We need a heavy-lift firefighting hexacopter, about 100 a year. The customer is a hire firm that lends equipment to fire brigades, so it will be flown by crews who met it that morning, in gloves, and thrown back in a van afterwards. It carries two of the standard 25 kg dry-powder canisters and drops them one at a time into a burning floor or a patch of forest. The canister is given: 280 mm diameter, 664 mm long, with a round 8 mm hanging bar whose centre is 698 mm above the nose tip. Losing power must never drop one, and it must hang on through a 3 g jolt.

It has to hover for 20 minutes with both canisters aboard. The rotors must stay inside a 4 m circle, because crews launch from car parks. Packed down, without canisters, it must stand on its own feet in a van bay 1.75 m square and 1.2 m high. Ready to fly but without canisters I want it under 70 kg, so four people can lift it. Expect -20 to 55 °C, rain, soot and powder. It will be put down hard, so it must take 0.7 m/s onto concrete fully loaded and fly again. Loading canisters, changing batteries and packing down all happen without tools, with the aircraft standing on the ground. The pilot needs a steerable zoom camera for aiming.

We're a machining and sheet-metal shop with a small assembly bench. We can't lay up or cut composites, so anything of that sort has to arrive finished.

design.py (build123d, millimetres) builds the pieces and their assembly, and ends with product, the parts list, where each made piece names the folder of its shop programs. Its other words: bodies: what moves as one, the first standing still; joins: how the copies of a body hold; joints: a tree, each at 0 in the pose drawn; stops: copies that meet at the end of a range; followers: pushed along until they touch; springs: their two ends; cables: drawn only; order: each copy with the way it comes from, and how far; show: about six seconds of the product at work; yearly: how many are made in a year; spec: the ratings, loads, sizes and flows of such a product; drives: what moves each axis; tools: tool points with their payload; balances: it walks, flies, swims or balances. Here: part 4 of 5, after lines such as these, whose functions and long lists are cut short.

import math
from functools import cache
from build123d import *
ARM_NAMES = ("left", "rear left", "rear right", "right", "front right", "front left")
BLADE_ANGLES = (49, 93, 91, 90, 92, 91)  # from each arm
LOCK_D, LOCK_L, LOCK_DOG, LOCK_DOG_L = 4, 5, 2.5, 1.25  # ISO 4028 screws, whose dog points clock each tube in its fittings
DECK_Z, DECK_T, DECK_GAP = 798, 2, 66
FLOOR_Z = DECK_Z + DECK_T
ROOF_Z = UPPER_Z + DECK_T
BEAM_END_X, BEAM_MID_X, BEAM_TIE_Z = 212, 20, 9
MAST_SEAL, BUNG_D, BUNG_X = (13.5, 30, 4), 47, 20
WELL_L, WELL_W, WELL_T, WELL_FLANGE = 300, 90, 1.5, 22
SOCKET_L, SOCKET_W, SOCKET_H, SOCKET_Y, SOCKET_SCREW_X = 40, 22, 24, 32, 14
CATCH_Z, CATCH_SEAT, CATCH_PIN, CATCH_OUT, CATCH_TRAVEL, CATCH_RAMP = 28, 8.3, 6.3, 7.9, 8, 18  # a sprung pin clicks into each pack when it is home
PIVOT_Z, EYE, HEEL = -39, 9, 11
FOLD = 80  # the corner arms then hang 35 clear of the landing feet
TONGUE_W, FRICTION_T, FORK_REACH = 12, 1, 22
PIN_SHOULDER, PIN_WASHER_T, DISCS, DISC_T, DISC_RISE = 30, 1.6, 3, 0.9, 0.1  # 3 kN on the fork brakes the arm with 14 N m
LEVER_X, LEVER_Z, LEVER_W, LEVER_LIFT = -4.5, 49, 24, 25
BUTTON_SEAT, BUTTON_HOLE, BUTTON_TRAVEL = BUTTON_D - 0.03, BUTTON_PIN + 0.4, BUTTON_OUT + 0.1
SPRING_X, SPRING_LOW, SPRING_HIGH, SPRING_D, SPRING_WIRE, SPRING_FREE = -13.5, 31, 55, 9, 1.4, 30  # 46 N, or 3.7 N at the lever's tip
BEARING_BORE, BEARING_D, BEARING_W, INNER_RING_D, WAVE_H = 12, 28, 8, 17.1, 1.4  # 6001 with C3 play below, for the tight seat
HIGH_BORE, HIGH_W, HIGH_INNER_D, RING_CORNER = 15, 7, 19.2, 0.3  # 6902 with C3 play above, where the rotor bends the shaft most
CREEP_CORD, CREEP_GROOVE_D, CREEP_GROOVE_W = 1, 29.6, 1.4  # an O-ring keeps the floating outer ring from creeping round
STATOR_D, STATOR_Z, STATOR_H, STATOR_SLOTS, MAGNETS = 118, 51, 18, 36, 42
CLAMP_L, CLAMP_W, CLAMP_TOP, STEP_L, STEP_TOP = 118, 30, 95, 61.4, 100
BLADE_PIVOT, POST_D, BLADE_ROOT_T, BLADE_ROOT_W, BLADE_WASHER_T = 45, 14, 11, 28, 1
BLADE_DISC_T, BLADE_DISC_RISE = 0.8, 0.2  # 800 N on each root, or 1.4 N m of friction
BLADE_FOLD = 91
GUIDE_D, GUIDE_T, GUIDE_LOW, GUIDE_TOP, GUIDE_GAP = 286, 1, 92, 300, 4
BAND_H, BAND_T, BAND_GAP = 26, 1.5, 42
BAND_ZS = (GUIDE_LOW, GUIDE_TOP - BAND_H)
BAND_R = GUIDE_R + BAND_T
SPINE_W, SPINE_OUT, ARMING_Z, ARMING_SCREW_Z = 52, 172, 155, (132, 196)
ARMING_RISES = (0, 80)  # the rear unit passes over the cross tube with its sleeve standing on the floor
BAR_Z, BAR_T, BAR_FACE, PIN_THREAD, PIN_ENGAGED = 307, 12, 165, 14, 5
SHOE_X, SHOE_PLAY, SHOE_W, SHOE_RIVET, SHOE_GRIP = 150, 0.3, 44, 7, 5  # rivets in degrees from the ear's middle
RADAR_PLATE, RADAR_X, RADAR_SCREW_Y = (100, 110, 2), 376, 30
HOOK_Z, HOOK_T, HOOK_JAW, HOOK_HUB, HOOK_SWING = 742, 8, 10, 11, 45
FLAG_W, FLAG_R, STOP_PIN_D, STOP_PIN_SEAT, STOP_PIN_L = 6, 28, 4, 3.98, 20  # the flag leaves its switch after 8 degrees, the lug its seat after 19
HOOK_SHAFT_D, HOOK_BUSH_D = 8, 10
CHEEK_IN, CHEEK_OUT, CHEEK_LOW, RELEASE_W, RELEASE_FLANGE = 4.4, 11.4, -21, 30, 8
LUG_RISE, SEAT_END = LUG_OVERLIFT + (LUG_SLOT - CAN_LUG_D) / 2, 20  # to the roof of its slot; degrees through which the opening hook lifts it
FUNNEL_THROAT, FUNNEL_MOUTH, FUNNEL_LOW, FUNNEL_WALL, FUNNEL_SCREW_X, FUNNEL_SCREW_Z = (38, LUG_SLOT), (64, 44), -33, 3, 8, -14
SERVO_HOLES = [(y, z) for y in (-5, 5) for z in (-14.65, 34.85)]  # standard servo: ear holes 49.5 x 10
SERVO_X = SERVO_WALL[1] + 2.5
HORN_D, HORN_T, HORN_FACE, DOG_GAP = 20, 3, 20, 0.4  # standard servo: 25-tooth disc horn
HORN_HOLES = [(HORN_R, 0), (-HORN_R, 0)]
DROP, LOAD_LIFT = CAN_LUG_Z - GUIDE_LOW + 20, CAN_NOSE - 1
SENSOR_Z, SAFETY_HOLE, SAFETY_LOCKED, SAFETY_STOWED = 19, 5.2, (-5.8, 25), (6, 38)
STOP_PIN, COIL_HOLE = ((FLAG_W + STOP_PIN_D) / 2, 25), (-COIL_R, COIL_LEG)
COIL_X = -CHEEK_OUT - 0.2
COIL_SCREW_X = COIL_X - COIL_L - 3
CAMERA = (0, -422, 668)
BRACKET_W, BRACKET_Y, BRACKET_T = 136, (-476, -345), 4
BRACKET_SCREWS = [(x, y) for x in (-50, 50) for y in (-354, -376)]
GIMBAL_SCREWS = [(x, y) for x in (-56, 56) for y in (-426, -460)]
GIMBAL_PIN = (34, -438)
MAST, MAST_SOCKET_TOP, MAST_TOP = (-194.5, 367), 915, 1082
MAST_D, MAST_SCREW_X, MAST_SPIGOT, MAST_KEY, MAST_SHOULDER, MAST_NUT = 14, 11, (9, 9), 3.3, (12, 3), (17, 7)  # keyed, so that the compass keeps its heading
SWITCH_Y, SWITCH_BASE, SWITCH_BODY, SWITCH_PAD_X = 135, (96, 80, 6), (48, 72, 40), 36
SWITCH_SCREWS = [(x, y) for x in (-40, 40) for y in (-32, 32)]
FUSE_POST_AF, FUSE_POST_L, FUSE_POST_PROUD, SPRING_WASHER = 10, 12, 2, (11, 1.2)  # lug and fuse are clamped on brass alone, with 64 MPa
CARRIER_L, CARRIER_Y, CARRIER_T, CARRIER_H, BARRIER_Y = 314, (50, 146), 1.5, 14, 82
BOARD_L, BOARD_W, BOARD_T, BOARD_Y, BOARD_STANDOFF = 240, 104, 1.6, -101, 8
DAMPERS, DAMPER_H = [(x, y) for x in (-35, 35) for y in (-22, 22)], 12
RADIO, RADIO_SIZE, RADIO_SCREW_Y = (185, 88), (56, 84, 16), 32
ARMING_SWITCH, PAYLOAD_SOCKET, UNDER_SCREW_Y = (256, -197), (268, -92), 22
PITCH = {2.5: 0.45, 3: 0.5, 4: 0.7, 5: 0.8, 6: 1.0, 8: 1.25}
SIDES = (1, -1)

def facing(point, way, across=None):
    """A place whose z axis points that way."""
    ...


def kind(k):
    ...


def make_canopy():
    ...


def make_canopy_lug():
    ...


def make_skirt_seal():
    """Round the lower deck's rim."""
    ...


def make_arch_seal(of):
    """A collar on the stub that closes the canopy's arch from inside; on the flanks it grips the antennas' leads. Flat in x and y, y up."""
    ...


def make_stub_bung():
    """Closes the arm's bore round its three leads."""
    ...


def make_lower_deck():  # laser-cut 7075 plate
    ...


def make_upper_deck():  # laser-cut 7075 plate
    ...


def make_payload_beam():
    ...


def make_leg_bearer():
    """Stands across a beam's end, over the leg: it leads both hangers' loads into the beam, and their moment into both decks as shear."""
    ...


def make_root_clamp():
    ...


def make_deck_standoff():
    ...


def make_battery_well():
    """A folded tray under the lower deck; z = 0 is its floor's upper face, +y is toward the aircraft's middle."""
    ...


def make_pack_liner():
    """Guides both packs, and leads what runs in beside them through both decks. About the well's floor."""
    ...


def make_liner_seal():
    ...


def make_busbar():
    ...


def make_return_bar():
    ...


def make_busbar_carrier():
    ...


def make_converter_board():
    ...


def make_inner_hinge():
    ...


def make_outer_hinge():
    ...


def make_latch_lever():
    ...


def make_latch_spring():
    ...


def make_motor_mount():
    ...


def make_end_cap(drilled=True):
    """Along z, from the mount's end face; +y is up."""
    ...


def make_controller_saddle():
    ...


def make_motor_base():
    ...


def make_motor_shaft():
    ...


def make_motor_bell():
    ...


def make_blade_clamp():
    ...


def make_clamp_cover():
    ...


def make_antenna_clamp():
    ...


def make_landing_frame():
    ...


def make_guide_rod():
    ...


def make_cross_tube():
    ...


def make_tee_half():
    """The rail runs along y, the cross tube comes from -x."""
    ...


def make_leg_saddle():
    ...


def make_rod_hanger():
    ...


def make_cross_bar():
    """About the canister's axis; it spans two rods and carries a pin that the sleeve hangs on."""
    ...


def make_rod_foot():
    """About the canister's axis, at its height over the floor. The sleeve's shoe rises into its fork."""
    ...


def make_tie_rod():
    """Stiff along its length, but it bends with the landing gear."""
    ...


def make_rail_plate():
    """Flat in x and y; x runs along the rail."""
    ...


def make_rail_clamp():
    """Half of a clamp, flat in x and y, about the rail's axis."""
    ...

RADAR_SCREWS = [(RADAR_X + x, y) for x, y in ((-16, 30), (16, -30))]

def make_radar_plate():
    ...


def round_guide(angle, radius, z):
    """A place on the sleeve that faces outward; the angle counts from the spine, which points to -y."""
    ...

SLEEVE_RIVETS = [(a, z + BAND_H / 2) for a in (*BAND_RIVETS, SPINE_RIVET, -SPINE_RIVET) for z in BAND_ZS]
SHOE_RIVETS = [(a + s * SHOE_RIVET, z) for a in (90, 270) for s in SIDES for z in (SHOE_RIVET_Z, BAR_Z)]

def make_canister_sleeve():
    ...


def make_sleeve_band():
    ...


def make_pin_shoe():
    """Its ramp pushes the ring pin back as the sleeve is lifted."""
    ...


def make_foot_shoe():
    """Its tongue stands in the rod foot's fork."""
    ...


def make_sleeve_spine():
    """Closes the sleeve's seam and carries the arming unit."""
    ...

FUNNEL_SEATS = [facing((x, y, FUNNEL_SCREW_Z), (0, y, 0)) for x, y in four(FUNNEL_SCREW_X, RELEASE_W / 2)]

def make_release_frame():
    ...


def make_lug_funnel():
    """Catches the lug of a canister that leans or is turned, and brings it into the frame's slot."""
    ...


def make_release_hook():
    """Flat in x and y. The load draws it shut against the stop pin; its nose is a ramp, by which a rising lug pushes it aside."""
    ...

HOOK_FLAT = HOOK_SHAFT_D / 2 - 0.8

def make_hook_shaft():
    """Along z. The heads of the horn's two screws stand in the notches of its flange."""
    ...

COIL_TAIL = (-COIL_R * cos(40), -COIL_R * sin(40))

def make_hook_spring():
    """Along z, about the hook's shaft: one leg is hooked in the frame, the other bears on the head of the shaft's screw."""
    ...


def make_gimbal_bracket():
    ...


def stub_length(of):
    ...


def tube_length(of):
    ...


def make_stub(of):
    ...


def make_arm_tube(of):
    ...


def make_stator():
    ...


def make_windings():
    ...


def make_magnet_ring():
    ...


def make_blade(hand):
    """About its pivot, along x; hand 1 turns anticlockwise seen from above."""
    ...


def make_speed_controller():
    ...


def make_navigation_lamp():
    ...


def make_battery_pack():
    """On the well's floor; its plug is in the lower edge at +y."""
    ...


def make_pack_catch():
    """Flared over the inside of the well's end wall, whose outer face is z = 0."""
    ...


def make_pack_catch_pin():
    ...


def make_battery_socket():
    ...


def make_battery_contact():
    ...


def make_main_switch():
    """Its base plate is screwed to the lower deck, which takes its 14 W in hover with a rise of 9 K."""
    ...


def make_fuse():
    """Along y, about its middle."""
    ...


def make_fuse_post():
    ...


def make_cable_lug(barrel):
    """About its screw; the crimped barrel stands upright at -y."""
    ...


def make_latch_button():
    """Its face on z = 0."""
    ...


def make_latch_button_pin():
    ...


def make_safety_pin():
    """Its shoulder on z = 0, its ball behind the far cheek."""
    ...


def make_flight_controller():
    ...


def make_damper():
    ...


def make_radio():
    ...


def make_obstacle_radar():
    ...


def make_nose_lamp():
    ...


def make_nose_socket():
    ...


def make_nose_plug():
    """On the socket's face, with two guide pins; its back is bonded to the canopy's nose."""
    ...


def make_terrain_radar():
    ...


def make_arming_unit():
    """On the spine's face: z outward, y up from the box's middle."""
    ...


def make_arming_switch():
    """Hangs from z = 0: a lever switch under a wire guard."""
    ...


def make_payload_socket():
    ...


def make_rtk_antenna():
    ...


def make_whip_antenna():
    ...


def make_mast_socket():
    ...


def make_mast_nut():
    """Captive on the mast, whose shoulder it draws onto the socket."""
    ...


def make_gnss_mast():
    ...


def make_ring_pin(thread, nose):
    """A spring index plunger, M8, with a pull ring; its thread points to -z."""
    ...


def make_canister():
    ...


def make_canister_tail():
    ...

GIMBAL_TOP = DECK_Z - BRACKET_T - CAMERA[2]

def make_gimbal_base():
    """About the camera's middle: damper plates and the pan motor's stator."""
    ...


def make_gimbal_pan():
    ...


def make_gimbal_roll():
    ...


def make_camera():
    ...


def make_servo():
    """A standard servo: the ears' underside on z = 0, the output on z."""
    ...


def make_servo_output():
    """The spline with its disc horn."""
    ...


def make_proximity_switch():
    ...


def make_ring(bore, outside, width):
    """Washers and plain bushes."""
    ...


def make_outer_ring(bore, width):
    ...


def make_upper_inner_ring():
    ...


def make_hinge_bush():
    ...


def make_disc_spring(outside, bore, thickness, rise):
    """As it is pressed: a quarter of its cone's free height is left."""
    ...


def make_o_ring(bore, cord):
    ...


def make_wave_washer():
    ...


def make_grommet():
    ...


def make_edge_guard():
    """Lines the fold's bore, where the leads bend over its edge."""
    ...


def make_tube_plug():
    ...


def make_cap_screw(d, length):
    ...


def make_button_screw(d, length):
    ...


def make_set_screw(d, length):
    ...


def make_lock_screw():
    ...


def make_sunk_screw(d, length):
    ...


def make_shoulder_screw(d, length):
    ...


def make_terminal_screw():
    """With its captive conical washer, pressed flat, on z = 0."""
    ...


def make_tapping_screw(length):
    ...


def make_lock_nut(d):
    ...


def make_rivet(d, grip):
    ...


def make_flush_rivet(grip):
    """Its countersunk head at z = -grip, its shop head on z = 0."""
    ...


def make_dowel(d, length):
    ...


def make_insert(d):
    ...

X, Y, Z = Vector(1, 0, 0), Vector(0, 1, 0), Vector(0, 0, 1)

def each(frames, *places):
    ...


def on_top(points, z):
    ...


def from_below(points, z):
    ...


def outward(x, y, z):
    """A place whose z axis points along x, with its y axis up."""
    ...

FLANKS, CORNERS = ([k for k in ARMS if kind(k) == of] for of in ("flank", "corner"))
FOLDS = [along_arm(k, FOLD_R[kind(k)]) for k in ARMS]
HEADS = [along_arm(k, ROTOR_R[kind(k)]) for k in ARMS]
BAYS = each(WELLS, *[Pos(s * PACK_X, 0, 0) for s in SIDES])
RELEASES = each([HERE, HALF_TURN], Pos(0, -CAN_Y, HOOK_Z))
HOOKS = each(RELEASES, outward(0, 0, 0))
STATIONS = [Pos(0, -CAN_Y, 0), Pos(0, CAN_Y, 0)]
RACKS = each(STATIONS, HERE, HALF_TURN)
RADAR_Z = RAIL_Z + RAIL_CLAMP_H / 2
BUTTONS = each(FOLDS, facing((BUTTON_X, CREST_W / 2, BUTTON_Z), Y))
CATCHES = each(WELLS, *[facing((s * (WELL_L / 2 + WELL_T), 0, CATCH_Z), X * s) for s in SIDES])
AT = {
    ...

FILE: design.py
    "Terrain radar": each(RACKS[:1], *from_below([(RADAR_X, 0)], RADAR_Z)),
    "Radar screw": each(RACKS[:1], *on_top(RADAR_SCREWS, RADAR_Z + RADAR_PLATE[2])),
    "Canister sleeve": STATIONS,
    "Sleeve band": each(STATIONS, *[Pos(0, 0, z) for z in BAND_ZS]),
    "Sleeve spine": STATIONS,
    "Sleeve rivet": each(STATIONS, *[round_guide(a, BAND_R, z) for a, z in SLEEVE_RIVETS]),
    "Pin shoe": RACKS,
    "Foot shoe": RACKS,
    "Shoe rivet": each(STATIONS, *[round_guide(a, GUIDE_D / 2 + SHOE_GRIP, z) for a, z in SHOE_RIVETS]),
    "Arming unit": [at * facing((0, -SPINE_OUT, ARMING_Z + rise), -Y, X) for at, rise in zip(STATIONS, ARMING_RISES)],
    "Arming unit screw": [at * facing((0, -SPINE_OUT - 3, z + rise), -Y) for at, rise in zip(STATIONS, ARMING_RISES) for z in ARMING_SCREW_Z],
    # releases, canisters and gimbal
    "Release frame": RELEASES,
    "Release bolt": each(RELEASES, *from_below([(s * BEAM_MID_X, 0) for s in SIDES], DECK_Z - HOOK_Z - RELEASE_FLANGE)),
    "Hook bush": each(RELEASES, *[facing((s * CHEEK_IN, 0, 0), X * s) for s in SIDES]),
    "Release hook": HOOKS,
    "Hook shaft": HOOKS,
    "Hook set screw": each(HOOKS, facing((-HOOK_FLAT - 6, 0, 0), -X)),
    "Hook stop pin": each(RELEASES, outward(-STOP_PIN_L / 2, *STOP_PIN)),
    "Hook spring": HOOKS,
    "Hook spring screw": each(HOOKS, facing((-HOOK_SHAFT_D / 2 + 0.02, 0, COIL_SCREW_X), -X)),
    "Release servo": each(RELEASES, facing((SERVO_X, 0, 0), -X, -Z)),
    "Release servo output": each(RELEASES, facing((SERVO_X, 0, 0), -X, Y)),
    "Horn screw": each(HOOKS, *from_below(HORN_HOLES, HORN_FACE)),
    "Servo screw": each(RELEASES, *[outward(SERVO_X, y, z) for y, z in SERVO_HOLES]),
    "Proximity switch": each(RELEASES, facing((-CHEEK_OUT, 0, SENSOR_Z), -X)),
    "Lug funnel": RELEASES,
    "Funnel screw": each(each(RELEASES, *FUNNEL_SEATS), Pos(0, 0, FUNNEL_WALL)),
    "Safety pin": each(RELEASES, facing((-CHEEK_OUT, *SAFETY_STOWED), -X, Y)),
    "Canister": STATIONS,
    "Canister tail": STATIONS,
    "Gimbal bracket": [Pos(0, 0, DECK_Z - BRACKET_T)],
    "Bracket screw": on_top(BRACKET_SCREWS, FLOOR_Z),
    "Gimbal screw": on_top(GIMBAL_SCREWS, DECK_Z - BRACKET_T),
    "Gimbal pin": on_top([GIMBAL_PIN], DECK_Z),
    "Gimbal base": [Pos(*CAMERA)],
    "Gimbal pan arm": [Pos(*CAMERA)],
    "Gimbal roll arm": [Pos(*CAMERA)],
    "Camera": [Pos(*CAMERA)],
}


def placed(name, piece):
    return [place * piece for place in AT[name]]


if __name__ == "__main__":
    assembly = Compound(children=[
        *placed("Lower deck", make_lower_deck()),  # Lower deck
        *placed("Upper deck", make_upper_deck()),  # Upper deck
        *placed("Payload beam", make_payload_beam()),  # Payload beam
        *placed("Leg bearer", make_leg_bearer()),  # Leg bearer
        *placed("Bearer screw", make_cap_screw(5, 20)),  # Bearer screw
        *placed("Deck standoff", make_deck_standoff()),  # Deck standoff
        *placed("Upper deck screw", make_button_screw(5, 12)),  # Upper deck screw
        *placed("Lower deck screw", make_button_screw(5, 12)),  # Lower deck screw
        *placed("Root clamp", make_root_clamp()),  # Root clamp
        *placed("Root lock screw", make_lock_screw()),  # Root lock screw
        *placed("Root bolt", make_cap_screw(5, 80)),  # Root bolt
        *placed("Root nut", make_lock_nut(5)),  # Root nut
        *placed("Grommet", make_grommet()),  # Grommet
        *placed("Canopy", make_canopy()),  # Canopy
        *placed("Canopy lug", make_canopy_lug()),  # Canopy lug
        *placed("Lug insert", make_insert(4)),  # Lug insert
        *placed("Canopy screw", make_button_screw(4, 8)),  # Canopy screw
        *placed("Obstacle radar", make_obstacle_radar()),  # Obstacle radar
        *placed("Nose lamp", make_nose_lamp()),  # Nose lamp
        *placed("Nose socket", make_nose_socket()),  # Nose socket
        *placed("Nose socket screw", make_button_screw(3, 8)),  # Nose socket screw
        *placed("Nose plug", make_nose_plug()),  # Nose plug
        *placed("Skirt seal", make_skirt_seal()),  # Skirt seal
        *placed("Flank arch seal", make_arch_seal("flank")),  # Flank arch seal
        *placed("Corner arch seal", make_arch_seal("corner")),  # Corner arch seal
        *placed("Stub bung", make_stub_bung()),  # Stub bung
        *placed("Mast seal", make_ring(*MAST_SEAL)),  # Mast seal
        *placed("Battery well", make_battery_well()),  # Battery well
        *placed("Well rivet", make_rivet(4, DECK_T + WELL_T)),  # Well rivet
        *placed("Battery socket", make_battery_socket()),  # Battery socket
        *placed("Battery contact", make_battery_contact()),  # Battery contact
        *placed("Socket screw", make_button_screw(3, 8)),  # Socket screw
        *placed("Battery pack", make_battery_pack()),  # Battery pack
        *placed("Pack catch", make_pack_catch()),  # Pack catch
        *placed("Pack catch pin", make_pack_catch_pin()),  # Pack catch pin
        *placed("Pack liner", make_pack_liner()),  # Pack liner
        *placed("Liner seal", make_liner_seal()),  # Liner seal
        *placed("Busbar carrier", make_busbar_carrier()),  # Busbar carrier
        *placed("Carrier screw", make_tapping_screw(13)),  # Carrier screw
        *placed("Fuse post", make_fuse_post()),  # Fuse post
        *placed("Busbar", make_busbar()),  # Busbar
        *placed("Return bar", make_return_bar()),  # Return bar
        *placed("Busbar screw", make_tapping_screw(13)),  # Busbar screw
        *placed("Main switch", make_main_switch()),  # Main switch
        *placed("Main switch screw", make_button_screw(8, 16)),  # Main switch screw
        *placed("Switch base screw", make_button_screw(4, 8)),  # Switch base screw
        *placed("Arm fuse", make_fuse()),  # Arm fuse
        *placed("Board fuse", make_fuse()),  # Board fuse
        *placed("Arm lug", make_cable_lug(6.5)),  # Arm lug
        *placed("Pack lug", make_cable_lug(7)),  # Pack lug
        *placed("Terminal screw", make_terminal_screw()),  # Terminal screw
        *placed("Board standoff", make_ring(3, 4.2, BOARD_STANDOFF)),  # Board standoff
        *placed("Converter board", make_converter_board()),  # Converter board
        *placed("Board screw", make_button_screw(3, 6)),  # Board screw
        *placed("Damper", make_damper()),  # Damper
        *placed("Damper screw", make_button_screw(3, 6)),  # Damper screw
        *placed("Flight controller", make_flight_controller()),  # Flight controller
        *placed("Radio", make_radio()),  # Radio
        *placed("Radio screw", make_button_screw(3, 8)),  # Radio screw
        *placed("Mast socket", make_mast_socket()),  # Mast socket
        *placed("Mast screw", make_button_screw(3, 8)),  # Mast screw
        *placed("GNSS mast", make_gnss_mast()),  # GNSS mast
        *placed("Mast nut", make_mast_nut()),  # Mast nut
        *placed("Arming switch", make_arming_switch()),  # Arming switch
        *placed("Payload socket", make_payload_socket()),  # Payload socket
        *placed("Switch box screw", make_button_screw(4, 8)),  # Switch box screw
        *placed("Flank stub", make_stub("flank")),  # Flank stub
        *placed("Corner stub", make_stub("corner")),  # Corner stub
        *placed("Flank tube", make_arm_tube("flank")),  # Flank tube
        *placed("Corner tube", make_arm_tube("corner")),  # Corner tube
        *placed("Inner hinge", make_inner_hinge()),  # Inner hinge
        *placed("Outer hinge", make_outer_hinge()),  # Outer hinge
        *placed("Inner pinch screw", make_cap_screw(5, 25)),  # Inner pinch screw
        *placed("Outer pinch screw", make_cap_screw(5, 25)),  # Outer pinch screw
        *placed("Inner lock screw", make_lock_screw()),  # Inner lock screw
        *placed("Outer lock screw", make_lock_screw()),  # Outer lock screw
        *placed("Hinge bush", make_hinge_bush()),  # Hinge bush
        *placed("Hinge friction washer", make_ring(8.1, 2 * EYE, FRICTION_T)),  # Hinge friction washer
        *placed("Hinge thrust washer", make_ring(8.4, 16, PIN_WASHER_T)),  # Hinge thrust washer
        *placed("Hinge spring", make_disc_spring(16, 8.2, DISC_T, DISC_RISE)),  # Hinge spring
        *placed("Hinge pin", make_shoulder_screw(8, PIN_SHOULDER)),  # Hinge pin
        *placed("Hinge washer", make_ring(6.4, 12, PIN_WASHER_T)),  # Hinge washer
        *placed("Hinge nut", make_lock_nut(6)),  # Hinge nut
        *placed("Inner edge guard", make_edge_guard()),  # Inner edge guard
        *placed("Outer edge guard", make_edge_guard()),  # Outer edge guard
        *placed("Latch lever", make_latch_lever()),  # Latch lever
        *placed("Lever pin", make_dowel(4, LEVER_W)),  # Lever pin
        *placed("Latch spring", make_latch_spring()),  # Latch spring
        *placed("Striker", make_set_screw(5, 16)),  # Striker
        *placed("Latch button", make_latch_button()),  # Latch button
        *placed("Latch button pin", make_latch_button_pin()),  # Latch button pin
        *placed("Antenna clamp", make_antenna_clamp()),  # Antenna clamp
        *placed("Antenna clamp screw", make_tapping_screw(16)),  # Antenna clamp screw
        *placed("Antenna insert", make_insert(6)),  # Antenna insert
        *placed("RTK antenna", make_rtk_antenna()),  # RTK antenna
        *placed("Whip antenna", make_whip_antenna()),  # Whip antenna
        *placed("Motor mount", make_motor_mount()),  # Motor mount
        *placed("Mount pinch screw", make_cap_screw(4, 16)),  # Mount pinch screw
        *placed("Mount lock screw", make_lock_screw()),  # Mount lock screw
        *placed("End cap", make_end_cap()),  # End cap
        *placed("Navigation lamp", make_navigation_lamp()),  # Navigation lamp
        *placed("Cap set screw", make_set_screw(2.5, 4)),  # Cap set screw
        *placed("Controller saddle", make_controller_saddle()),  # Controller saddle
        *placed("Speed controller", make_speed_controller()),  # Speed controller
        *placed("Saddle screw", make_tapping_screw(16)),  # Saddle screw
        *placed("Motor base", make_motor_base()),  # Motor base
        *placed("Motor screw", make_button_screw(5, 12)),  # Motor screw
        *placed("Stator", make_stator()),  # Stator
        *placed("Stator windings", make_windings()),  # Stator windings
        *placed("Bearing outer ring", make_outer_ring(INNER_RING_D, BEARING_W)),  # Bearing outer ring
        *placed("Bearing inner ring", make_ring(BEARING_BORE, INNER_RING_D, BEARING_W)),  # Bearing inner ring
        *placed("Upper bearing outer ring", make_outer_ring(HIGH_INNER_D, HIGH_W)),  # Upper bearing outer ring
        *placed("Upper bearing inner ring", make_upper_inner_ring()),  # Upper bearing inner ring
        *placed("Wave washer", make_wave_washer()),  # Wave washer
        *placed("Bearing O-ring", make_o_ring(BEARING_D, CREEP_CORD)),  # Bearing O-ring
        *placed("Motor shaft", make_motor_shaft()),  # Motor shaft
        *placed("Thrust washer", make_ring(5.3, 15, 1)),  # Thrust washer
        *placed("Shaft screw", make_button_screw(5, 12)),  # Shaft screw
        *placed("Motor bell", make_motor_bell()),  # Motor bell
        *placed("Magnet ring", make_magnet_ring()),  # Magnet ring
        *placed("Blade clamp", make_blade_clamp()),  # Blade clamp
        *placed("Hub screw", make_cap_screw(4, 20)),  # Hub screw
        *placed("Anticlockwise blade", make_blade(1)),  # Anticlockwise blade
        *placed("Clockwise blade", make_blade(-1)),  # Clockwise blade
        *placed("Lower blade washer", make_ring(POST_D + 0.2, BLADE_ROOT_W, BLADE_WASHER_T)),  # Lower blade washer
        *placed("Upper blade washer", make_ring(POST_D + 0.2, BLADE_ROOT_W + 1, BLADE_WASHER_T)),  # Upper blade washer
        *placed("Blade spring", make_disc_spring(BLADE_ROOT_W, POST_D + 0.2, BLADE_DISC_T, BLADE_DISC_RISE)),  # Blade spring
        *placed("Clamp cover", make_clamp_cover()),  # Clamp cover
        *placed("Blade bolt", make_button_screw(6, 16)),  # Blade bolt
        *placed("Landing frame", make_landing_frame()),  # Landing frame
        *placed("Tube plug", make_tube_plug()),  # Tube plug
        *placed("Leg saddle", make_leg_saddle()),  # Leg saddle
        *placed("Leg saddle screw", make_button_screw(5, 20)),  # Leg saddle screw
        *placed("Rod hanger", make_rod_hanger()),  # Rod hanger
        *placed("Hanger bolt", make_cap_screw(5, 50)),  # Hanger bolt
        *placed("Hanger nut", make_lock_nut(5)),  # Hanger nut
        *placed("Guide rod", make_guide_rod()),  # Guide rod
        *placed("Rod screw", make_cap_screw(4, 25)),  # Rod screw
        *placed("Cross bar", make_cross_bar()),  # Cross bar
        *placed("Bar set screw", make_set_screw(4, 4)),  # Bar set screw
        *placed("Sleeve pin", make_ring_pin(PIN_THREAD, BAR_FACE - SHOE_X + PIN_ENGAGED)),  # Sleeve pin
        *placed("Rod foot", make_rod_foot()),  # Rod foot
        *placed("Tie rod", make_tie_rod()),  # Tie rod
        *placed("Tie screw", make_cap_screw(4, 35)),  # Tie screw
        *placed("Rail plate", make_rail_plate()),  # Rail plate
        *placed("Rail plate screw", make_sunk_screw(4, 20)),  # Rail plate screw
        *placed("Rail clamp", make_rail_clamp()),  # Rail clamp
        *placed("Rail clamp screw", make_cap_screw(3, 40)),  # Rail clamp screw
        *placed("Cross tube", make_cross_tube()),  # Cross tube
        *placed("Tee half", make_tee_half()),  # Tee half
        *placed("Tee screw", make_cap_screw(3, 16)),  # Tee screw
        *placed("Tee nut", make_lock_nut(3)),  # Tee nut
        *placed("Radar plate", make_radar_plate()),  # Radar plate
        *placed("Radar plate screw", make_button_screw(3, 8)),  # Radar plate screw
        *placed("Terrain radar", make_terrain_radar()),  # Terrain radar
        *placed("Radar screw", make_button_screw(3, 8)),  # Radar screw
        *placed("Canister sleeve", make_canister_sleeve()),  # Canister sleeve
        *placed("Sleeve band", make_sleeve_band()),  # Sleeve band
        *placed("Sleeve spine", make_sleeve_spine()),  # Sleeve spine
        *placed("Sleeve rivet", make_flush_rivet(GUIDE_T + BAND_T)),  # Sleeve rivet
        *placed("Pin shoe", make_pin_shoe()),  # Pin shoe
        *placed("Foot shoe", make_foot_shoe()),  # Foot shoe
        *placed("Shoe rivet", make_flush_rivet(SHOE_GRIP)),  # Shoe rivet
        *placed("Arming unit", make_arming_unit()),  # Arming unit
        *placed("Arming unit screw", make_tapping_screw(13)),  # Arming unit screw
        *placed("Release frame", make_release_frame()),  # Release frame
        *placed("Release bolt", make_cap_screw(5, 20)),  # Release bolt
        *placed("Hook bush", make_ring(HOOK_SHAFT_D, HOOK_BUSH_D, CHEEK_OUT - CHEEK_IN)),  # Hook bush
        *placed("Release hook", make_release_hook()),  # Release hook
        *placed("Hook shaft", make_hook_shaft()),  # Hook shaft
        *placed("Hook set screw", make_set_screw(4, 6)),  # Hook set screw
        *placed("Hook stop pin", make_dowel(STOP_PIN_D, STOP_PIN_L)),  # Hook stop pin
        *placed("Hook spring", make_hook_spring()),  # Hook spring
        *placed("Hook spring screw", make_cap_screw(3, 8)),  # Hook spring screw
        *placed("Release servo", make_servo()),  # Release servo
        *placed("Release servo output", make_servo_output()),  # Release servo output
        *placed("Horn screw", make_cap_screw(3, 3)),  # Horn screw
        *placed("Servo screw", make_button_screw(4, 8)),  # Servo screw
        *placed("Proximity switch", make_proximity_switch()),  # Proximity switch
        *placed("Lug funnel", make_lug_funnel()),  # Lug funnel
        *placed("Funnel screw", make_button_screw(3, 8)),  # Funnel screw
        *placed("Safety pin", make_safety_pin()),  # Safety pin
        *placed("Canister", make_canister()),  # Canister
        *placed("Canister tail", make_canister_tail()),  # Canister tail
        *placed("Gimbal bracket", make_gimbal_bracket()),  # Gimbal bracket
        *placed("Bracket screw", make_button_screw(4, 6)),  # Bracket screw
        *placed("Gimbal screw", make_shoulder_screw(4, BRACKET_T + 0.1)),  # Gimbal screw
        *placed("Gimbal pin", make_ring_pin(BRACKET_T, 8.5)),  # Gimbal pin
        *placed("Gimbal base", make_gimbal_base()),  # Gimbal base
        *placed("Gimbal pan arm", make_gimbal_pan()),  # Gimbal pan arm
        *placed("Gimbal roll arm", make_gimbal_roll()),  # Gimbal roll arm
        *placed("Camera", make_camera()),  # Camera
    ])


# ---------------------------------------------------------------- the product


def xyz(point):
    return [round(v, 4) + 0.0 for v in Vector(point)]


def spot(frame, *point):
    return xyz((frame * Pos(*point)).position)


def way(frame, along):
    return xyz((frame * Pos(along)).position - frame.position)


def copies(name, share=0, shares=1):
    """All copies of a piece, or those of one arm, station or rod."""
    count = len(AT[name]) // shares
    return [f"{name}-{share * count + i + 1}" for i in range(count)]


def of_arm(k, *names):
    return [copy for name in names for copy in copies(name, k, 6)]


def tube(k, part):
    return f"{kind(k).capitalize()} {part}-{(FLANKS if k in FLANKS else CORNERS).index(k) + 1}"


def blades(k):
    return copies("Clockwise blade" if k % 2 else "Anticlockwise blade", k // 2, 3)


def place_of(copy):
    name, number = copy.rsplit("-", 1)
    return AT[name][int(number) - 1]


def put(pieces, along=Z, travel=30):
    """Steps that bring each copy in along an axis of its own; those that come from one side share a step."""
    steps = {}
    for copy in copies(pieces) if isinstance(pieces, str) else pieces:
        steps.setdefault(tuple(way(place_of(copy), along)), []).append(copy)
    return [{"put": group, "from": list(side), "travel": travel} for side, group in steps.items()]


def unit(pieces, side, travel):
    """A bought unit or a group, as one."""
    return [{"put": pieces, "from": xyz(side), "travel": travel}]


def group(name, steps, side, travel):
    return [{"group": name, "steps": steps}, *unit([f"@{name}"], side, travel)]


def first(*pieces):
    return [{"put": list(pieces)}]


BLACK_PLASTIC, BLACK_PAINT = "#1b1b1b plastic", "#1b1b1b paint"


def made(name, material, finish="black anodised", **more):
    return {name: {"folder": name.lower().replace(" ", "_"), "material": material, "finish": finish, **more}}


def bought(name, what, grams, material="ABS", finish=BLACK_PLASTIC, **more):
    return {name: {"bought": what, "grams": grams, "material": material, "finish": finish, **more}}


def standard(what, *names, finish="blackened steel"):
    return {name: {"bought": what, "finish": finish} for name in names}


def thread(d, start, end, male=False, pitch=None):
    return {"male": male, "d": d, "pitch": pitch or PITCH[d], "from": list(start), "to": list(end)}


def tapped_at(points, d, z0, z1):
    return [thread(d, (x, y, z0), (x, y, z1)) for x, y in points]


ALLOY, STRONG_ALLOY, SHEET_ALLOY = "aluminium 6061-T6", "aluminium 7075-T6", "aluminium 5052-H32"
PRINTED = ("PA12", BLACK_PLASTIC)
CARBON = ("carbon fibre", "#202020 plastic")
MOTOR = "frameless outrunner motor stator 118 x 18, 36 slots, 92 rpm/V, 12S, 150 A peak, sensorless"
GIMBAL = "three-axis gimbal with 10x zoom camera, brushless motors and magnetic encoders, 12 V 12 W, keyed plug for supply, CAN and Ethernet video"
SERVO = "hobby servo standard 65 g, digital, 270 deg, 3.2 N m, with disc horn"
CANISTER = "dry-powder fire-extinguishing canister, 25 kg"
SOCKET = "keyed touch-safe battery socket with two silver-plated female contact terminals 14 x 3, 60 V 150 A, and interlock and CAN contacts"
BUTTON = "spring plunger with smooth body 8 x 14, 6 mm pin, 4.6 travel, 6 to 12 N"
CATCH = "flare-in spring plunger with knob and lock-out, 6.3 mm pin, 8 travel, 4 to 13 N"
NOSE_CONNECTOR = "blind-mate drawer connector, plug and floating socket, 8 poles, 2 A, with guide pins, sealed"
GNSS = "GNSS and compass sensor on a mast, keyed 6-pin plug with coupling nut M14 x 1, 5 V 0.5 W"
EDGE_GUARD = "half-round rubber edge strip 5 x 2.5, cut to 147"
TUBE_GRAMS = 0.47  # a millimetre

PIECES = {
    **made("Canopy", "ASA", "#e8731f plastic"),
    **made("Canopy lug", *PRINTED),
    **made("Lower deck", STRONG_ALLOY),
    **made("Upper deck", STRONG_ALLOY),
    **made("Payload beam", ALLOY),
    **made("Leg bearer", ALLOY),
    **made("Flank arch seal", "foam", "black rubber"),  # closed-cell EPDM
    **made("Corner arch seal", "foam", "black rubber"),
    **made("Stub bung", "foam", "black rubber"),
    **made("Deck standoff", ALLOY),
    **made("Root clamp", ALLOY),
    **made("Battery well", SHEET_ALLOY),
    **made("Pack liner", "ABS", "black plastic"),
    **made("Busbar", "copper", "tin"),
    **made("Return bar", "copper", "tin"),
    **made("Busbar carrier", *PRINTED),
    **made("Converter board", "FR4", "green plastic"),
    **made("Inner hinge", STRONG_ALLOY),
    **made("Outer hinge", STRONG_ALLOY),
    **made("Latch lever", STRONG_ALLOY),
    **made("Latch spring", "stainless steel 304", "stainless steel 304"),
    **made("Antenna clamp", *PRINTED),
    **made("Motor mount", ALLOY),
    **made("End cap", "ASA", BLACK_PLASTIC),
    **made("Controller saddle", "PA6-GF30", BLACK_PLASTIC),
    **made("Motor base", ALLOY),
    **made("Motor shaft", "alloy steel 42CrMo4", "zinc steel"),
    **made("Motor bell", ALLOY),
    **made("Blade clamp", STRONG_ALLOY),
    **made("Clamp cover", STRONG_ALLOY),
    **made("Landing frame", ALLOY),
    **made("Leg saddle", ALLOY),
    **made("Rod hanger", ALLOY),
    **made("Guide rod", ALLOY),
    **made("Cross bar", ALLOY),
    **made("Rod foot", ALLOY),
    **made("Tie rod", "PA6", BLACK_PLASTIC),
    **made("Rail plate", ALLOY),
    **made("Rail clamp", ALLOY),
    **made("Cross tube", ALLOY),
    **made("Tee half", *PRINTED),
    **made("Radar plate", SHEET_ALLOY),
    **made("Canister sleeve", SHEET_ALLOY),
    **made("Sleeve band", SHEET_ALLOY),
    **made("Sleeve spine", *PRINTED),
    **made("Pin shoe", *PRINTED),
    **made("Foot shoe", *PRINTED),
    **made("Release frame", ALLOY),
    **made("Lug funnel", *PRINTED),
    **made("Release hook", "stainless steel 304", "dark grey paint"),  # a baked PTFE coat
    **made("Hook shaft", "stainless steel 303", "stainless steel 303"),
    **made("Gimbal bracket", ALLOY),
    **{name: entry for of in ("flank", "corner") for part, length in (("stub", stub_length(of)), ("tube", tube_length(of)))
       for name, entry in bought(f"{of.capitalize()} {part}", f"carbon fibre tube 50 x 46 x {length}, glass outer ply, drilled", round(TUBE_GRAMS * length), *CARBON).items()},
    **bought("Stator", MOTOR, 520, "electrical steel M270-35A", "blackened steel"),
    **bought("Stator windings", MOTOR, 270, "copper", "copper"),
    **bought("Magnet ring", "frameless outrunner motor rotor 130 x 28, 42 magnets", 355, "mild steel S235", BLACK_PAINT),
    **bought("Anticlockwise blade", "folding propeller blade 44 x 14 in, CCW, carbon-filled nylon", 135, "PA6-GF30", "#3a3a3a plastic"),
    **bought("Clockwise blade", "folding propeller blade 44 x 14 in, CW, carbon-filled nylon", 135, "PA6-GF30", "#3a3a3a plastic"),
    **bought("Speed controller", "brushless motor driver (ESC), field-oriented, 12S, 80 A, 150 A peak, potted, IPX6", 300, ALLOY, BLACK_PAINT),
    **bought("Navigation lamp", "LED navigation lamp module 5 V 1 W", 8, "PC"),
    **bought("Battery pack", "smart lithium battery pack 12S 44.4 V 30 Ah, 150 A, with BMS protection, fuse, thermistor, interlock, precharge and CAN", 4900, "PC-ABS", "#2e2e2e plastic"),
    **bought("Battery socket", SOCKET, 25, "PA6-GF30", threads=tapped_at([(s * SOCKET_SCREW_X, 0) for s in SIDES], 3, 0, 8)),
    **bought("Battery contact", SOCKET, 6, "copper", "copper"),
    **bought("Liner seal", "closed-cell EPDM foam tape 5 x 4, self-adhesive, cut to 810", 3, "foam", "black rubber"),
    **bought("Skirt seal", "closed-cell EPDM foam tape 6 x 4, self-adhesive, cut to 2,480", 9, "foam", "black rubber"),
    **bought("Mast seal", "EPDM rubber washer 13.5 x 30 x 4, 40 Shore A, self-adhesive", 2.6, "rubber", "black rubber"),
    **bought("Nose socket", NOSE_CONNECTOR, 7, "PBT-GF30"),
    **bought("Nose plug", NOSE_CONNECTOR, 8, "PBT-GF30"),
    **bought("Fuse post", "hexagon brass spacer M5 x 12, 10 across flats, tinned, as terminal post", 6.8, "brass C360", "tin", threads=tapped_at([(0, 0)], 5, 0, -FUSE_POST_L)),
    **bought("Terminal screw", "socket cap screw M5 x 12 with captive conical spring washer DIN 6796", 3.9, "alloy steel 42CrMo4", "zinc steel", threads=[thread(5, (0, 0, 0), (0, 0, SPRING_WASHER[1] - 12), male=True)]),
    **bought("Main switch", "solid-state contactor 60 V 600 A, 0.15 milliohm, on a heat sink base plate, M8 terminals, with precharge, current sensor, hold input and CAN hub for four packs", 420, ALLOY, BLACK_PAINT,
             threads=tapped_at(SWITCH_SCREWS, 4, 0, SWITCH_BASE[2]) + tapped_at([(s * SWITCH_PAD_X, 0) for s in SIDES], 8, CARRIER_H, CARRIER_H - 12)),
    **bought("Arm fuse", "bolt-down fuse MIDI 58 V 100 A, slow", 5, "copper", "zinc steel"),
    **bought("Board fuse", "bolt-down fuse MIDI 58 V 30 A", 5, "copper", "zinc steel"),
    **bought("Arm lug", "crimp cable lug terminal 6 mm2, M5, angled, tinned", 4, "copper", "zinc steel"),
    **bought("Pack lug", "crimp cable lug terminal 10 mm2, M5, angled, tinned", 5, "copper", "zinc steel"),
    **bought("Flight controller", "flight controller with three inertial units and barometer, two 5 V inputs, three separate CAN ports, 3 W", 110, ALLOY, BLACK_PAINT, threads=tapped_at(DAMPERS, 3, 0, 8)),
    **bought("Damper", "rubber buffer 10 x 12, M3 male and female", 2, "rubber", "black rubber", threads=[thread(3, (0, 0, 0), (0, 0, 5.5)), thread(3, (0, 0, DAMPER_H), (0, 0, DAMPER_H + 6), male=True)]),
    **bought("Radio", "control and video radio with RTK receiver and Ethernet video input, 12 V 8 W", 110, ALLOY, BLACK_PAINT, threads=tapped_at([(0, s * RADIO_SCREW_Y) for s in SIDES], 3, 0, 8)),
    **bought("Mast socket", "keyed 6-pin mast socket M14 x 1 with two-hole flange, IP67", 18, ALLOY, BLACK_PAINT,
             threads=[*tapped_at([(s * MAST_SCREW_X, 0) for s in SIDES], 3, 0, 6), thread(MAST_D, (0, 0, MAST_SOCKET_TOP - ROOF_Z), (0, 0, MAST_SOCKET_TOP - ROOF_Z - 10), male=True, pitch=1)]),
    **bought("GNSS mast", GNSS, 57),
    **bought("Mast nut", GNSS, 3, ALLOY, BLACK_PAINT, threads=[thread(MAST_D, (0, 0, -MAST_NUT[1]), (0, 0, 1), pitch=1)]),
    **bought("RTK antenna", "helical RTK antenna, M6 stud", 25, threads=[thread(6, (0, 0, 0), (0, 0, -6), male=True)]),
    **bought("Whip antenna", "2.4 GHz whip antenna, M6 stud", 18, threads=[thread(6, (0, 0, 0), (0, 0, -7), male=True)]),
    **bought("Obstacle radar", "millimetre-wave obstacle radar sensor 12 V 2 W", 45),
    **bought("Nose lamp", "LED lamp module 12 V 2 W", 8, "PC"),
    **bought("Terrain radar", "millimetre-wave terrain radar sensor 12 V 2 W", 110, threads=tapped_at([(x - RADAR_X, -y) for x, y in RADAR_SCREWS], 3, 0, 8)),
    **bought("Arming unit", "inductive fuze-arming unit for canisters, 12 V 2 W, with M12 plug", 80),
    **bought("Arming switch", "guarded arming and emergency stop switch, two poles, 60 V 2 A, IP67", 60, threads=tapped_at([(0, s * UNDER_SCREW_Y) for s in SIDES], 4, 0, -8)),
    **bought("Payload socket", "payload socket box, two capped sockets, 12 V 3 A, IP67", 70, threads=tapped_at([(0, s * UNDER_SCREW_Y) for s in SIDES], 4, 0, -8)),
    **bought("Sleeve pin", "index plunger M8 with pull ring and rest position, 5 mm pin, long", 20, "stainless steel 303", "blackened steel", threads=[thread(8, (0, 0, 0), (0, 0, -PIN_THREAD), male=True)]),
    **bought("Gimbal pin", "index plunger M8 with pull ring, 5 mm pin, short", 16, "stainless steel 303", "blackened steel", threads=[thread(8, (0, 0, 0), (0, 0, -BRACKET_T), male=True)]),
    **bought("Canister", CANISTER, 24400, "HDPE", "#b3121b paint", prop=True),
    **bought("Canister tail", CANISTER, 600, "PA6-GF30", prop=True),
    **bought("Gimbal base", GIMBAL, 190, ALLOY, BLACK_PAINT, threads=tapped_at([(x, y - CAMERA[1]) for x, y in GIMBAL_SCREWS], 3, GIMBAL_TOP, GIMBAL_TOP - 6)),
    **bought("Gimbal pan arm", GIMBAL, 110, ALLOY, BLACK_PAINT),
    **bought("Gimbal roll arm", GIMBAL, 90, ALLOY, BLACK_PAINT),
    **bought("Camera", GIMBAL, 260, ALLOY, BLACK_PAINT),
    **bought("Release servo", SERVO, 61.5),
    **bought("Release servo output", SERVO, 3.5, ALLOY, BLACK_PAINT, threads=tapped_at(HORN_HOLES, 3, SERVO_X - HORN_FACE, SERVO_X - HORN_FACE - HORN_T)),
    **bought("Proximity switch", "inductive proximity switch M5, 12 V, NPN open collector, normally open", 4, "stainless steel 303", "stainless steel 303", threads=[thread(5, (0, 0, 0), (0, 0, -6.9), male=True, pitch=0.5)]),
    **bought("Hook bush", "composite plain bush 8 x 10 x 7", 1.4, "phosphor bronze", "phosphor bronze"),
    **bought("Hinge bush", "composite plain bush 8 x 10 x 12", 2.4, "phosphor bronze", "phosphor bronze"),
    **bought("Hinge friction washer", "sintered bronze friction washer 8.1 x 18 x 1, dry", 1.5, "sintered bronze", "phosphor bronze"),
    **bought("Hinge spring", "disc spring DIN 2093 A 16, 16 x 8.2 x 0.9, 1,000 N", 1.05, "spring steel", "blackened steel"),
    **bought("Blade spring", "disc spring DIN 2093 C 28, 28 x 14.2 x 0.8, 800 N", 2.9, "spring steel", "blackened steel"),
    **bought("Latch button", BUTTON, 2.6, "stainless steel 303", "stainless steel 303"),
    **bought("Latch button pin", BUTTON, 1.7, "stainless steel 303", "blackened steel"),

    **bought("Safety pin", "detent pin 5 x 23 with sprung ball and pull ring", 8, "stainless steel 303", "stainless steel 303"),
    **bought("Gimbal screw", "shoulder screw 4 x 4, M3", 1.5, "stainless steel 303", "blackened steel", threads=[thread(3, (0, 0, -1), (0, 0, -6), male=True)]),
    **bought("Sleeve rivet", "solid rivet 3 with reduced countersunk head, for 2.5 grip", 0.12, SHEET_ALLOY, "black anodised", set=True),
    **bought("Shoe rivet", "solid rivet 3 with reduced countersunk head, for 5 grip", 0.17, SHEET_ALLOY, "black anodised", set=True),
    **bought("Hinge pin", "shoulder screw 8 x 30, M6, ISO 7379, 12.9", 19, "alloy steel 42CrMo4", "blackened steel", threads=[thread(6, (0, 0, -2.6), (0, 0, -11), male=True)]),
    **bought("Wave washer", "wave spring washer for bearing 6902, 27.6 x 23 x 0.3, 40 N", 0.43, "spring steel", "spring steel", flexible=True),
    **bought("Thrust washer", "large or penny washer ISO7093 M5, 15 x 1, zinc steel", 1.21, "mild steel S235", "zinc steel"),
    **bought("Lower blade washer", "PTFE friction washer 14.2 x 28 x 1", 1, "PTFE"),
    **bought("Upper blade washer", "steel-backed PTFE friction washer 14.2 x 29 x 1", 3.6, "mild steel S235", "blackened steel"),
    **bought("Grommet", "nylon snap grommet for a 19 mm hole, 16 bore, 2 mm panel", 1, "PA6", flexible=True),
    **bought("Inner edge guard", EDGE_GUARD, 2, "rubber EPDM", "black rubber"),
    **bought("Outer edge guard", EDGE_GUARD, 2, "rubber EPDM", "black rubber"),
    **bought("Tube plug", "ribbed end plug for tube 25 x 2", 2, "LDPE"),
    **bought("Pack catch", CATCH, 4, "stainless steel 304", "blackened steel", set=True),
    **bought("Pack catch pin", CATCH, 9, "stainless steel 303", "blackened steel"),
    **bought("Hook spring", "torsion spring, wire 1.2, 11.6 outside, 6 coils, 1.75 N mm a degree, wound up 60 degrees", 1.9, "stainless spring steel 301", "stainless steel 304"),
    **standard("BEARING 6001", "Bearing outer ring", "Bearing inner ring", finish="bearing steel 100Cr6"),
    **standard("BEARING 6902", "Upper bearing outer ring", "Upper bearing inner ring", finish="bearing steel 100Cr6"),
    **standard("ISO7380 M3x6", "Board screw", "Damper screw"),
    **standard("ISO7380 M3x8", "Socket screw", "Radio screw", "Radar plate screw", "Radar screw", "Funnel screw", "Mast screw", "Nose socket screw"),
    **standard("ISO7380 M4x6", "Bracket screw"),
    **standard("ISO7380 M4x8", "Canopy screw", "Switch box screw", "Switch base screw", "Servo screw"),
    **standard("ISO7380 M5x12", "Upper deck screw", "Lower deck screw", "Motor screw", "Shaft screw"),
    **standard("ISO7380 M5x20", "Leg saddle screw"),
    **standard("ISO7380 M6x16", "Blade bolt"),
    **standard("ISO7380 M8x16", "Main switch screw", finish="zinc steel"),
    **standard("ISO10642 M4x20", "Rail plate screw"),
    **standard("ISO4762 M3x3", "Horn screw"),
    **standard("ISO4762 M3x8", "Hook spring screw"),
    **standard("ISO4762 M3x16", "Tee screw"),
    **standard("ISO4762 M3x40", "Rail clamp screw"),
    **standard("ISO4762 M4x16", "Mount pinch screw"),
    **standard("ISO4762 M4x20", "Hub screw"),
    **standard("ISO4762 M4x25", "Rod screw"),
    **standard("ISO4762 M4x35", "Tie screw"),
    **standard("ISO4762 M5x20", "Release bolt", "Bearer screw"),
    **standard("ISO4762 M5x25", "Inner pinch screw", "Outer pinch screw"),
    **standard("ISO4762 M5x50", "Hanger bolt"),
    **standard("ISO4762 M5x80", "Root bolt"),
    **standard("ISO4026 M2.5x4", "Cap set screw"),
    **standard("ISO4026 M4x4", "Bar set screw"),
    **standard("ISO4026 M4x6", "Hook set screw"),
    **standard("ISO4026 M5x16", "Striker"),
    **{name: entry for part in ("Root", "Inner", "Outer", "Mount") for name, entry in bought(
        f"{part} lock screw", "set screw with dog point M4 x 5, ISO 4028", 0.35, "alloy steel 42CrMo4", "blackened steel", threads=[thread(LOCK_D, (0, 0, 0), (0, 0, LOCK_DOG_L + 0.4 - LOCK_L), male=True)]).items()},
    **standard("TAPPING 2.9x13", "Carrier screw", "Busbar screw", "Arming unit screw"),
    **standard("TAPPING 2.9x16", "Antenna clamp screw", "Saddle screw"),
    **standard("ISO10511 M3", "Tee nut"),
    **standard("ISO7040 M5", "Root nut", "Hanger nut"),
    **standard("ISO7040 M6", "Hinge nut"),
    **standard("ISO7089 M6", "Hinge washer"),
    **standard("ISO7089 M8", "Hinge thrust washer"),
    **standard("ORING 28x1", "Bearing O-ring", finish="black rubber"),
    **standard("ISO2338 4x24", "Lever pin"),
    **standard("ISO2338 4x20", "Hook stop pin"),
    **standard("RIVET 4x3.5", "Well rivet"),
    **standard("STANDOFF M3x8", "Board standoff", finish="zinc steel"),
    **standard("INSERT M4x6", "Lug insert", finish="brass C360"),
    **standard("INSERT M6x6", "Antenna insert", finish="brass C360"),
}

BODIES, JOINS, JOINTS, STOPS, SPRINGS, FOLLOWERS, DRIVES = {"frame": ["Lower deck-1"]}, [], [], [], [], [], []
for k, side in enumerate(ARM_NAMES):
    arm, lever, rotor, button = (f"{side} {part}" for part in ("arm", "lever", "rotor", "button"))
    inner, outer, latch, spring, mount, base, stator, ring = of_arm(k, "Inner hinge", "Outer hinge", "Latch lever", "Latch spring", "Motor mount", "Motor base", "Stator", "Magnet ring")
    BODIES[arm] = [tube(k, "tube"), *of_arm(
        k, "Outer hinge", "Outer pinch screw", "Outer lock screw", "Hinge bush", "Outer edge guard", "Striker", "Latch button", "Motor mount", "Mount pinch screw", "Mount lock screw",
        "End cap", "Navigation lamp", "Cap set screw", "Controller saddle", "Speed controller", "Saddle screw",
        "Motor base", "Motor screw", "Stator", "Stator windings", "Bearing outer ring", "Upper bearing outer ring", "Wave washer", "Bearing O-ring",
    )]
    BODIES[button] = of_arm(k, "Latch button pin")
    BODIES[lever] = of_arm(k, "Latch lever", "Lever pin")
    BODIES[rotor] = of_arm(
        k, "Motor shaft", "Bearing inner ring", "Upper bearing inner ring", "Thrust washer", "Shaft screw", "Motor bell", "Magnet ring", "Blade clamp", "Hub screw",
        "Lower blade washer", "Upper blade washer", "Blade spring", "Clamp cover", "Blade bolt",
    )
    JOINS.append([inner, tube(k, "stub"), "clamp"])
    JOINS += [[seal, tube(k, "stub"), "glue"] for seal in (tube(k, "arch seal"), *of_arm(k, "Stub bung"))]
    JOINS += [[clamp, tube(k, "tube"), "clamp"] for clamp in (outer, mount, *of_arm(k, "Controller saddle"))]
    JOINS += [[copy, outer, "press"] for copy in of_arm(k, "Hinge bush", "Latch button")]
    JOINS += [[*of_arm(k, "Lever pin"), latch, "press"], [*of_arm(k, "Bearing outer ring"), base, "press"]]
    JOINS.append([*of_arm(k, "Upper bearing inner ring", "Motor shaft"), "press"])
    JOINS += [[*of_arm(k, "Inner edge guard"), inner, "glue"], [*of_arm(k, "Outer edge guard"), outer, "glue"]]
    JOINS += [[stator, base, "glue"], [ring, *of_arm(k, "Motor bell"), "press"], [*of_arm(k, "Navigation lamp", "End cap"), "glue"]]
    JOINTS += [
        {"name": button, "type": "slide", "on": arm, "moves": button, "at": spot(BUTTONS[k], 0, 0, 0), "axis": way(FOLDS[k], -Y), "range": [0, BUTTON_TRAVEL]},
        {"name": f"{side} latch", "type": "hinge", "on": "frame", "moves": lever, "at": spot(FOLDS[k], LEVER_X, 0, LEVER_Z), "axis": way(FOLDS[k], -Y), "range": [0, LEVER_LIFT],
         "after": {button: BUTTON_TRAVEL}, "holds_by": [*BODIES[button], latch]},
        {"name": f"{side} fold", "type": "hinge", "on": "frame", "moves": arm, "at": spot(FOLDS[k], 0, 0, PIVOT_Z), "axis": way(FOLDS[k], Y), "range": [0, FOLD],
         "after": {button: BUTTON_TRAVEL, f"{side} latch": LEVER_LIFT, rotor: 90 - BLADE_ANGLES[k]}, "holds_by": [latch, *of_arm(k, "Striker")]},
        {"name": rotor, "type": "hinge", "on": arm, "moves": rotor, "at": spot(HEADS[k], 0, 0, STATOR_Z), "axis": [0, 0, -1 if k % 2 else 1]},
    ]
    STOPS += [{"joint": f"{side} fold", "at": at, "between": [outer, inner]} for at in (0, FOLD)]
    STOPS += [{"joint": f"{side} latch", "at": at, "between": [latch, half]} for at, half in ((0, outer), (LEVER_LIFT, inner))]
    SPRINGS.append({"copy": spring, "from": ["frame", spot(FOLDS[k], SPRING_X, 0, SPRING_LOW)], "to": [lever, spot(FOLDS[k], SPRING_X, 0, SPRING_HIGH)]})
    DRIVES.append({"joint": rotor, "by": [stator, ring], "rated": 7.5, "peak": 15, "speed": 21000})  # 0.104 N m an ampere, at 80 and 150 A, less losses
    for i, (blade, washer) in enumerate(zip(blades(k), of_arm(k, "Upper blade washer")), 1):
        name = f"{side} blade {i}"
        BODIES[name] = [blade]
        JOINTS.append({"name": name, "type": "hinge", "on": rotor, "moves": name, "at": spot(place_of(blade), 0, 0, CLAMP_TOP), "axis": [0, 0, 1], "range": [-BLADE_FOLD, BLADE_FOLD], "holds_by": [washer, blade]})
        STOPS += [{"joint": name, "at": s * BLADE_FOLD, "between": [blade, *of_arm(k, "Blade clamp")]} for s in SIDES]

for i, end in enumerate(("front", "rear")):
    hook, shaft, screw, output, servo, frame = (f"{name}-{i + 1}" for name in ("Release hook", "Hook shaft", "Hook set screw", "Release servo output", "Release servo", "Release frame"))
    stop, dogs = f"Hook stop pin-{i + 1}", copies("Horn screw", i, 2)
    BODIES[f"{end} horn"] = [output, *dogs]
    BODIES[f"{end} hook"] = [hook, shaft, screw, f"Hook spring screw-{i + 1}"]
    BODIES[f"{end} canister"] = [f"Canister-{i + 1}", f"Canister tail-{i + 1}"]
    JOINS += [[copy, frame, "press"] for copy in (*copies("Hook bush", i, 2), stop)]
    JOINS.append([f"Safety pin-{i + 1}", frame, "snap"])
    JOINS += [[f"Pack liner-{i + 1}", other, "glue"] for other in ("Upper deck-1", f"Liner seal-{i + 1}")]  # bedded in elastic polyurethane sealant
    JOINTS += [
        {"name": f"{end} release", "type": "hinge", "on": "frame", "moves": f"{end} horn", "at": spot(RELEASES[i], HORN_FACE, 0, 0), "axis": way(RELEASES[i], X), "range": [0, HOOK_SWING]},
        {"name": f"{end} hook", "type": "hinge", "on": "frame", "moves": f"{end} hook", "at": spot(RELEASES[i], 0, 0, 0), "axis": way(RELEASES[i], X), "range": [0, HOOK_SWING]},
        {"name": f"{end} drop", "type": "slide", "on": "frame", "moves": f"{end} canister", "at": spot(STATIONS[i], 0, 0, GUIDE_TOP), "axis": [0, 0, -1], "range": [-LUG_RISE, DROP],
         "after": {f"{end} release": HOOK_SWING}, "comes_out": True, "holds_by": [hook, f"Canister tail-{i + 1}"]},  # a free fall through the sleeve
    ]
    FOLLOWERS.append({"joint": f"{end} hook", "between": [shaft, dogs[0]], "toward": -1})
    STOPS += [{"joint": f"{end} hook", "at": 0, "between": [hook, stop]}, {"joint": f"{end} drop", "at": -LUG_RISE, "between": [f"Canister tail-{i + 1}", frame]}]
    SPRINGS.append({"copy": f"Hook spring-{i + 1}", "from": ["frame", spot(HOOKS[i], *COIL_HOLE, COIL_X + 5)], "to": [f"{end} hook", spot(HOOKS[i], *COIL_TAIL, COIL_SCREW_X)]})
    DRIVES.append({"joint": f"{end} release", "by": [servo, output], "rated": 1.1, "peak": 3.2, "speed": 400})  # lifting 25 kg off the seat takes 1.9 N m for a tenth of a second

for catch, pin, at, well in zip(copies("Pack catch"), copies("Pack catch pin"), CATCHES, (1, 1, 2, 2)):
    name = catch.lower().replace("-", " ")
    BODIES[name] = [pin]
    JOINS.append([catch, f"Battery well-{well}", "stake"])
    JOINTS.append({"name": name, "type": "slide", "on": "frame", "moves": name, "at": spot(at, 0, 0, 0), "axis": way(at, Z), "range": [0, CATCH_TRAVEL]})

for name, on, moves, parts, axis, span, torque in (
    ("pan", "frame", "pan arm", ("Gimbal base-1", "Gimbal pan arm-1"), Z, [-90, 90], 0.15),
    ("roll", "pan arm", "roll arm", ("Gimbal pan arm-1", "Gimbal roll arm-1"), Y, [-40, 40], 0.1),
    ("tilt", "roll arm", "camera", ("Gimbal roll arm-1", "Camera-1"), -X, [-90, 30], 0.1),
):
    BODIES[moves] = [parts[1]]
    JOINTS.append({"name": f"camera {name}", "type": "hinge", "on": on, "moves": moves, "at": list(CAMERA), "axis": xyz(axis), "range": span})
    DRIVES.append({"joint": f"camera {name}", "by": list(parts), "rated": torque, "peak": 2 * torque, "speed": 90})

JOINS += [[copy, "Canopy-1", "glue"] for name in ("Canopy lug", "Obstacle radar", "Nose lamp", "Nose plug", "Mast seal") for copy in copies(name)]
JOINS.append(["Skirt seal-1", "Lower deck-1", "glue"])
JOINS += [[insert, lug, "press"] for insert, lug in zip(copies("Lug insert"), copies("Canopy lug"))]  # all these inserts are melted in
JOINS += [[insert, clamp, "press"] for i, clamp in enumerate(copies("Antenna clamp")) for insert in copies("Antenna insert", i, 2)]
JOINS += [[post, "Busbar carrier-1", "glue"] for post in copies("Fuse post")]
JOINS += [[plug, frame, "press"] for i, frame in enumerate(copies("Landing frame")) for plug in copies("Tube plug", i, 2)]
JOINS += [[standoff, "Lower deck-1", "press"] for standoff in copies("Board standoff")]  # self-clinching
JOINS += [[grommet, "Lower deck-1", "snap"] for grommet in copies("Grommet")]
JOINS += [[clamp, tube(k, "stub"), "clamp"] for clamp, k in zip(copies("Antenna clamp"), FLANKS)]


def motor_steps(k):
    lower, upper = of_arm(k, "Bearing outer ring", "Bearing inner ring"), of_arm(k, "Upper bearing outer ring", "Upper bearing inner ring")
    return [
        *first(*of_arm(k, "Motor base")),
        *unit(of_arm(k, "Stator", "Stator windings"), Z, 40),
        *unit(lower, -Z, 15),
        *put(of_arm(k, "Wave washer"), Z, 15),
        *put(of_arm(k, "Bearing O-ring"), Z, 15),
        *group(f"{ARM_NAMES[k]} shaft", [*first(*of_arm(k, "Motor shaft")), *unit(upper, -Z, 45)], Z, 50),  # pressed on by its inner ring
        *put(of_arm(k, "Thrust washer")),
        *put(of_arm(k, "Shaft screw")),
    ]


def arm_steps(k):
    side = ARM_NAMES[k]
    return [
        *first(tube(k, "tube")),
        *put(of_arm(k, "Controller saddle"), -Z, 60),
        *put(of_arm(k, "Motor mount"), X, 100),
        *put(of_arm(k, "Mount lock screw")),
        *put(of_arm(k, "Mount pinch screw")),
        *put(of_arm(k, "Speed controller"), Z, 50),
        *put(of_arm(k, "Saddle screw"), Z, 50),
        *put(of_arm(k, "Outer hinge"), -X, 110),
        *put(of_arm(k, "Outer lock screw")),
        *put(of_arm(k, "Outer pinch screw"), Z, 45),
        *put(of_arm(k, "Hinge bush")),
        *put(of_arm(k, "Striker")),
        *unit(of_arm(k, "Latch button", "Latch button pin"), way(FOLDS[k], Y), 30),
        *put(of_arm(k, "Outer edge guard"), -Z),
        *group(f"{side} motor", motor_steps(k), Z, 30),
        *put(of_arm(k, "Motor screw"), Z, 65),
        *group(f"{side} bell", [*first(*of_arm(k, "Motor bell")), *put(of_arm(k, "Magnet ring"), -Z)], Z, 50),
        *put(of_arm(k, "Blade clamp")),
        *put(of_arm(k, "Hub screw"), Z, 40),
        *put(of_arm(k, "End cap")),
        *put(of_arm(k, "Cap set screw")),
        *put(of_arm(k, "Navigation lamp")),
    ]


def well_steps(i):
    sockets = [[*copies("Battery socket", bay, len(BAYS)), *copies("Battery contact", bay, len(BAYS))] for bay in (2 * i, 2 * i + 1)]
    return [
        *first(*copies("Battery well", i, 2)),
        *[step for bay in (2 * i, 2 * i + 1) for step in unit([f"Pack catch-{bay + 1}", f"Pack catch pin-{bay + 1}"], way(CATCHES[bay], Z), 20)],
        *[step for socket in sockets for step in unit(socket, Z, 100)],
        *put(copies("Socket screw", i, 2)),
    ]


def servo_steps(i):
    return [*first(*copies("Release servo", i, 2), *copies("Release servo output", i, 2)), *put(copies("Horn screw", i, 2))]
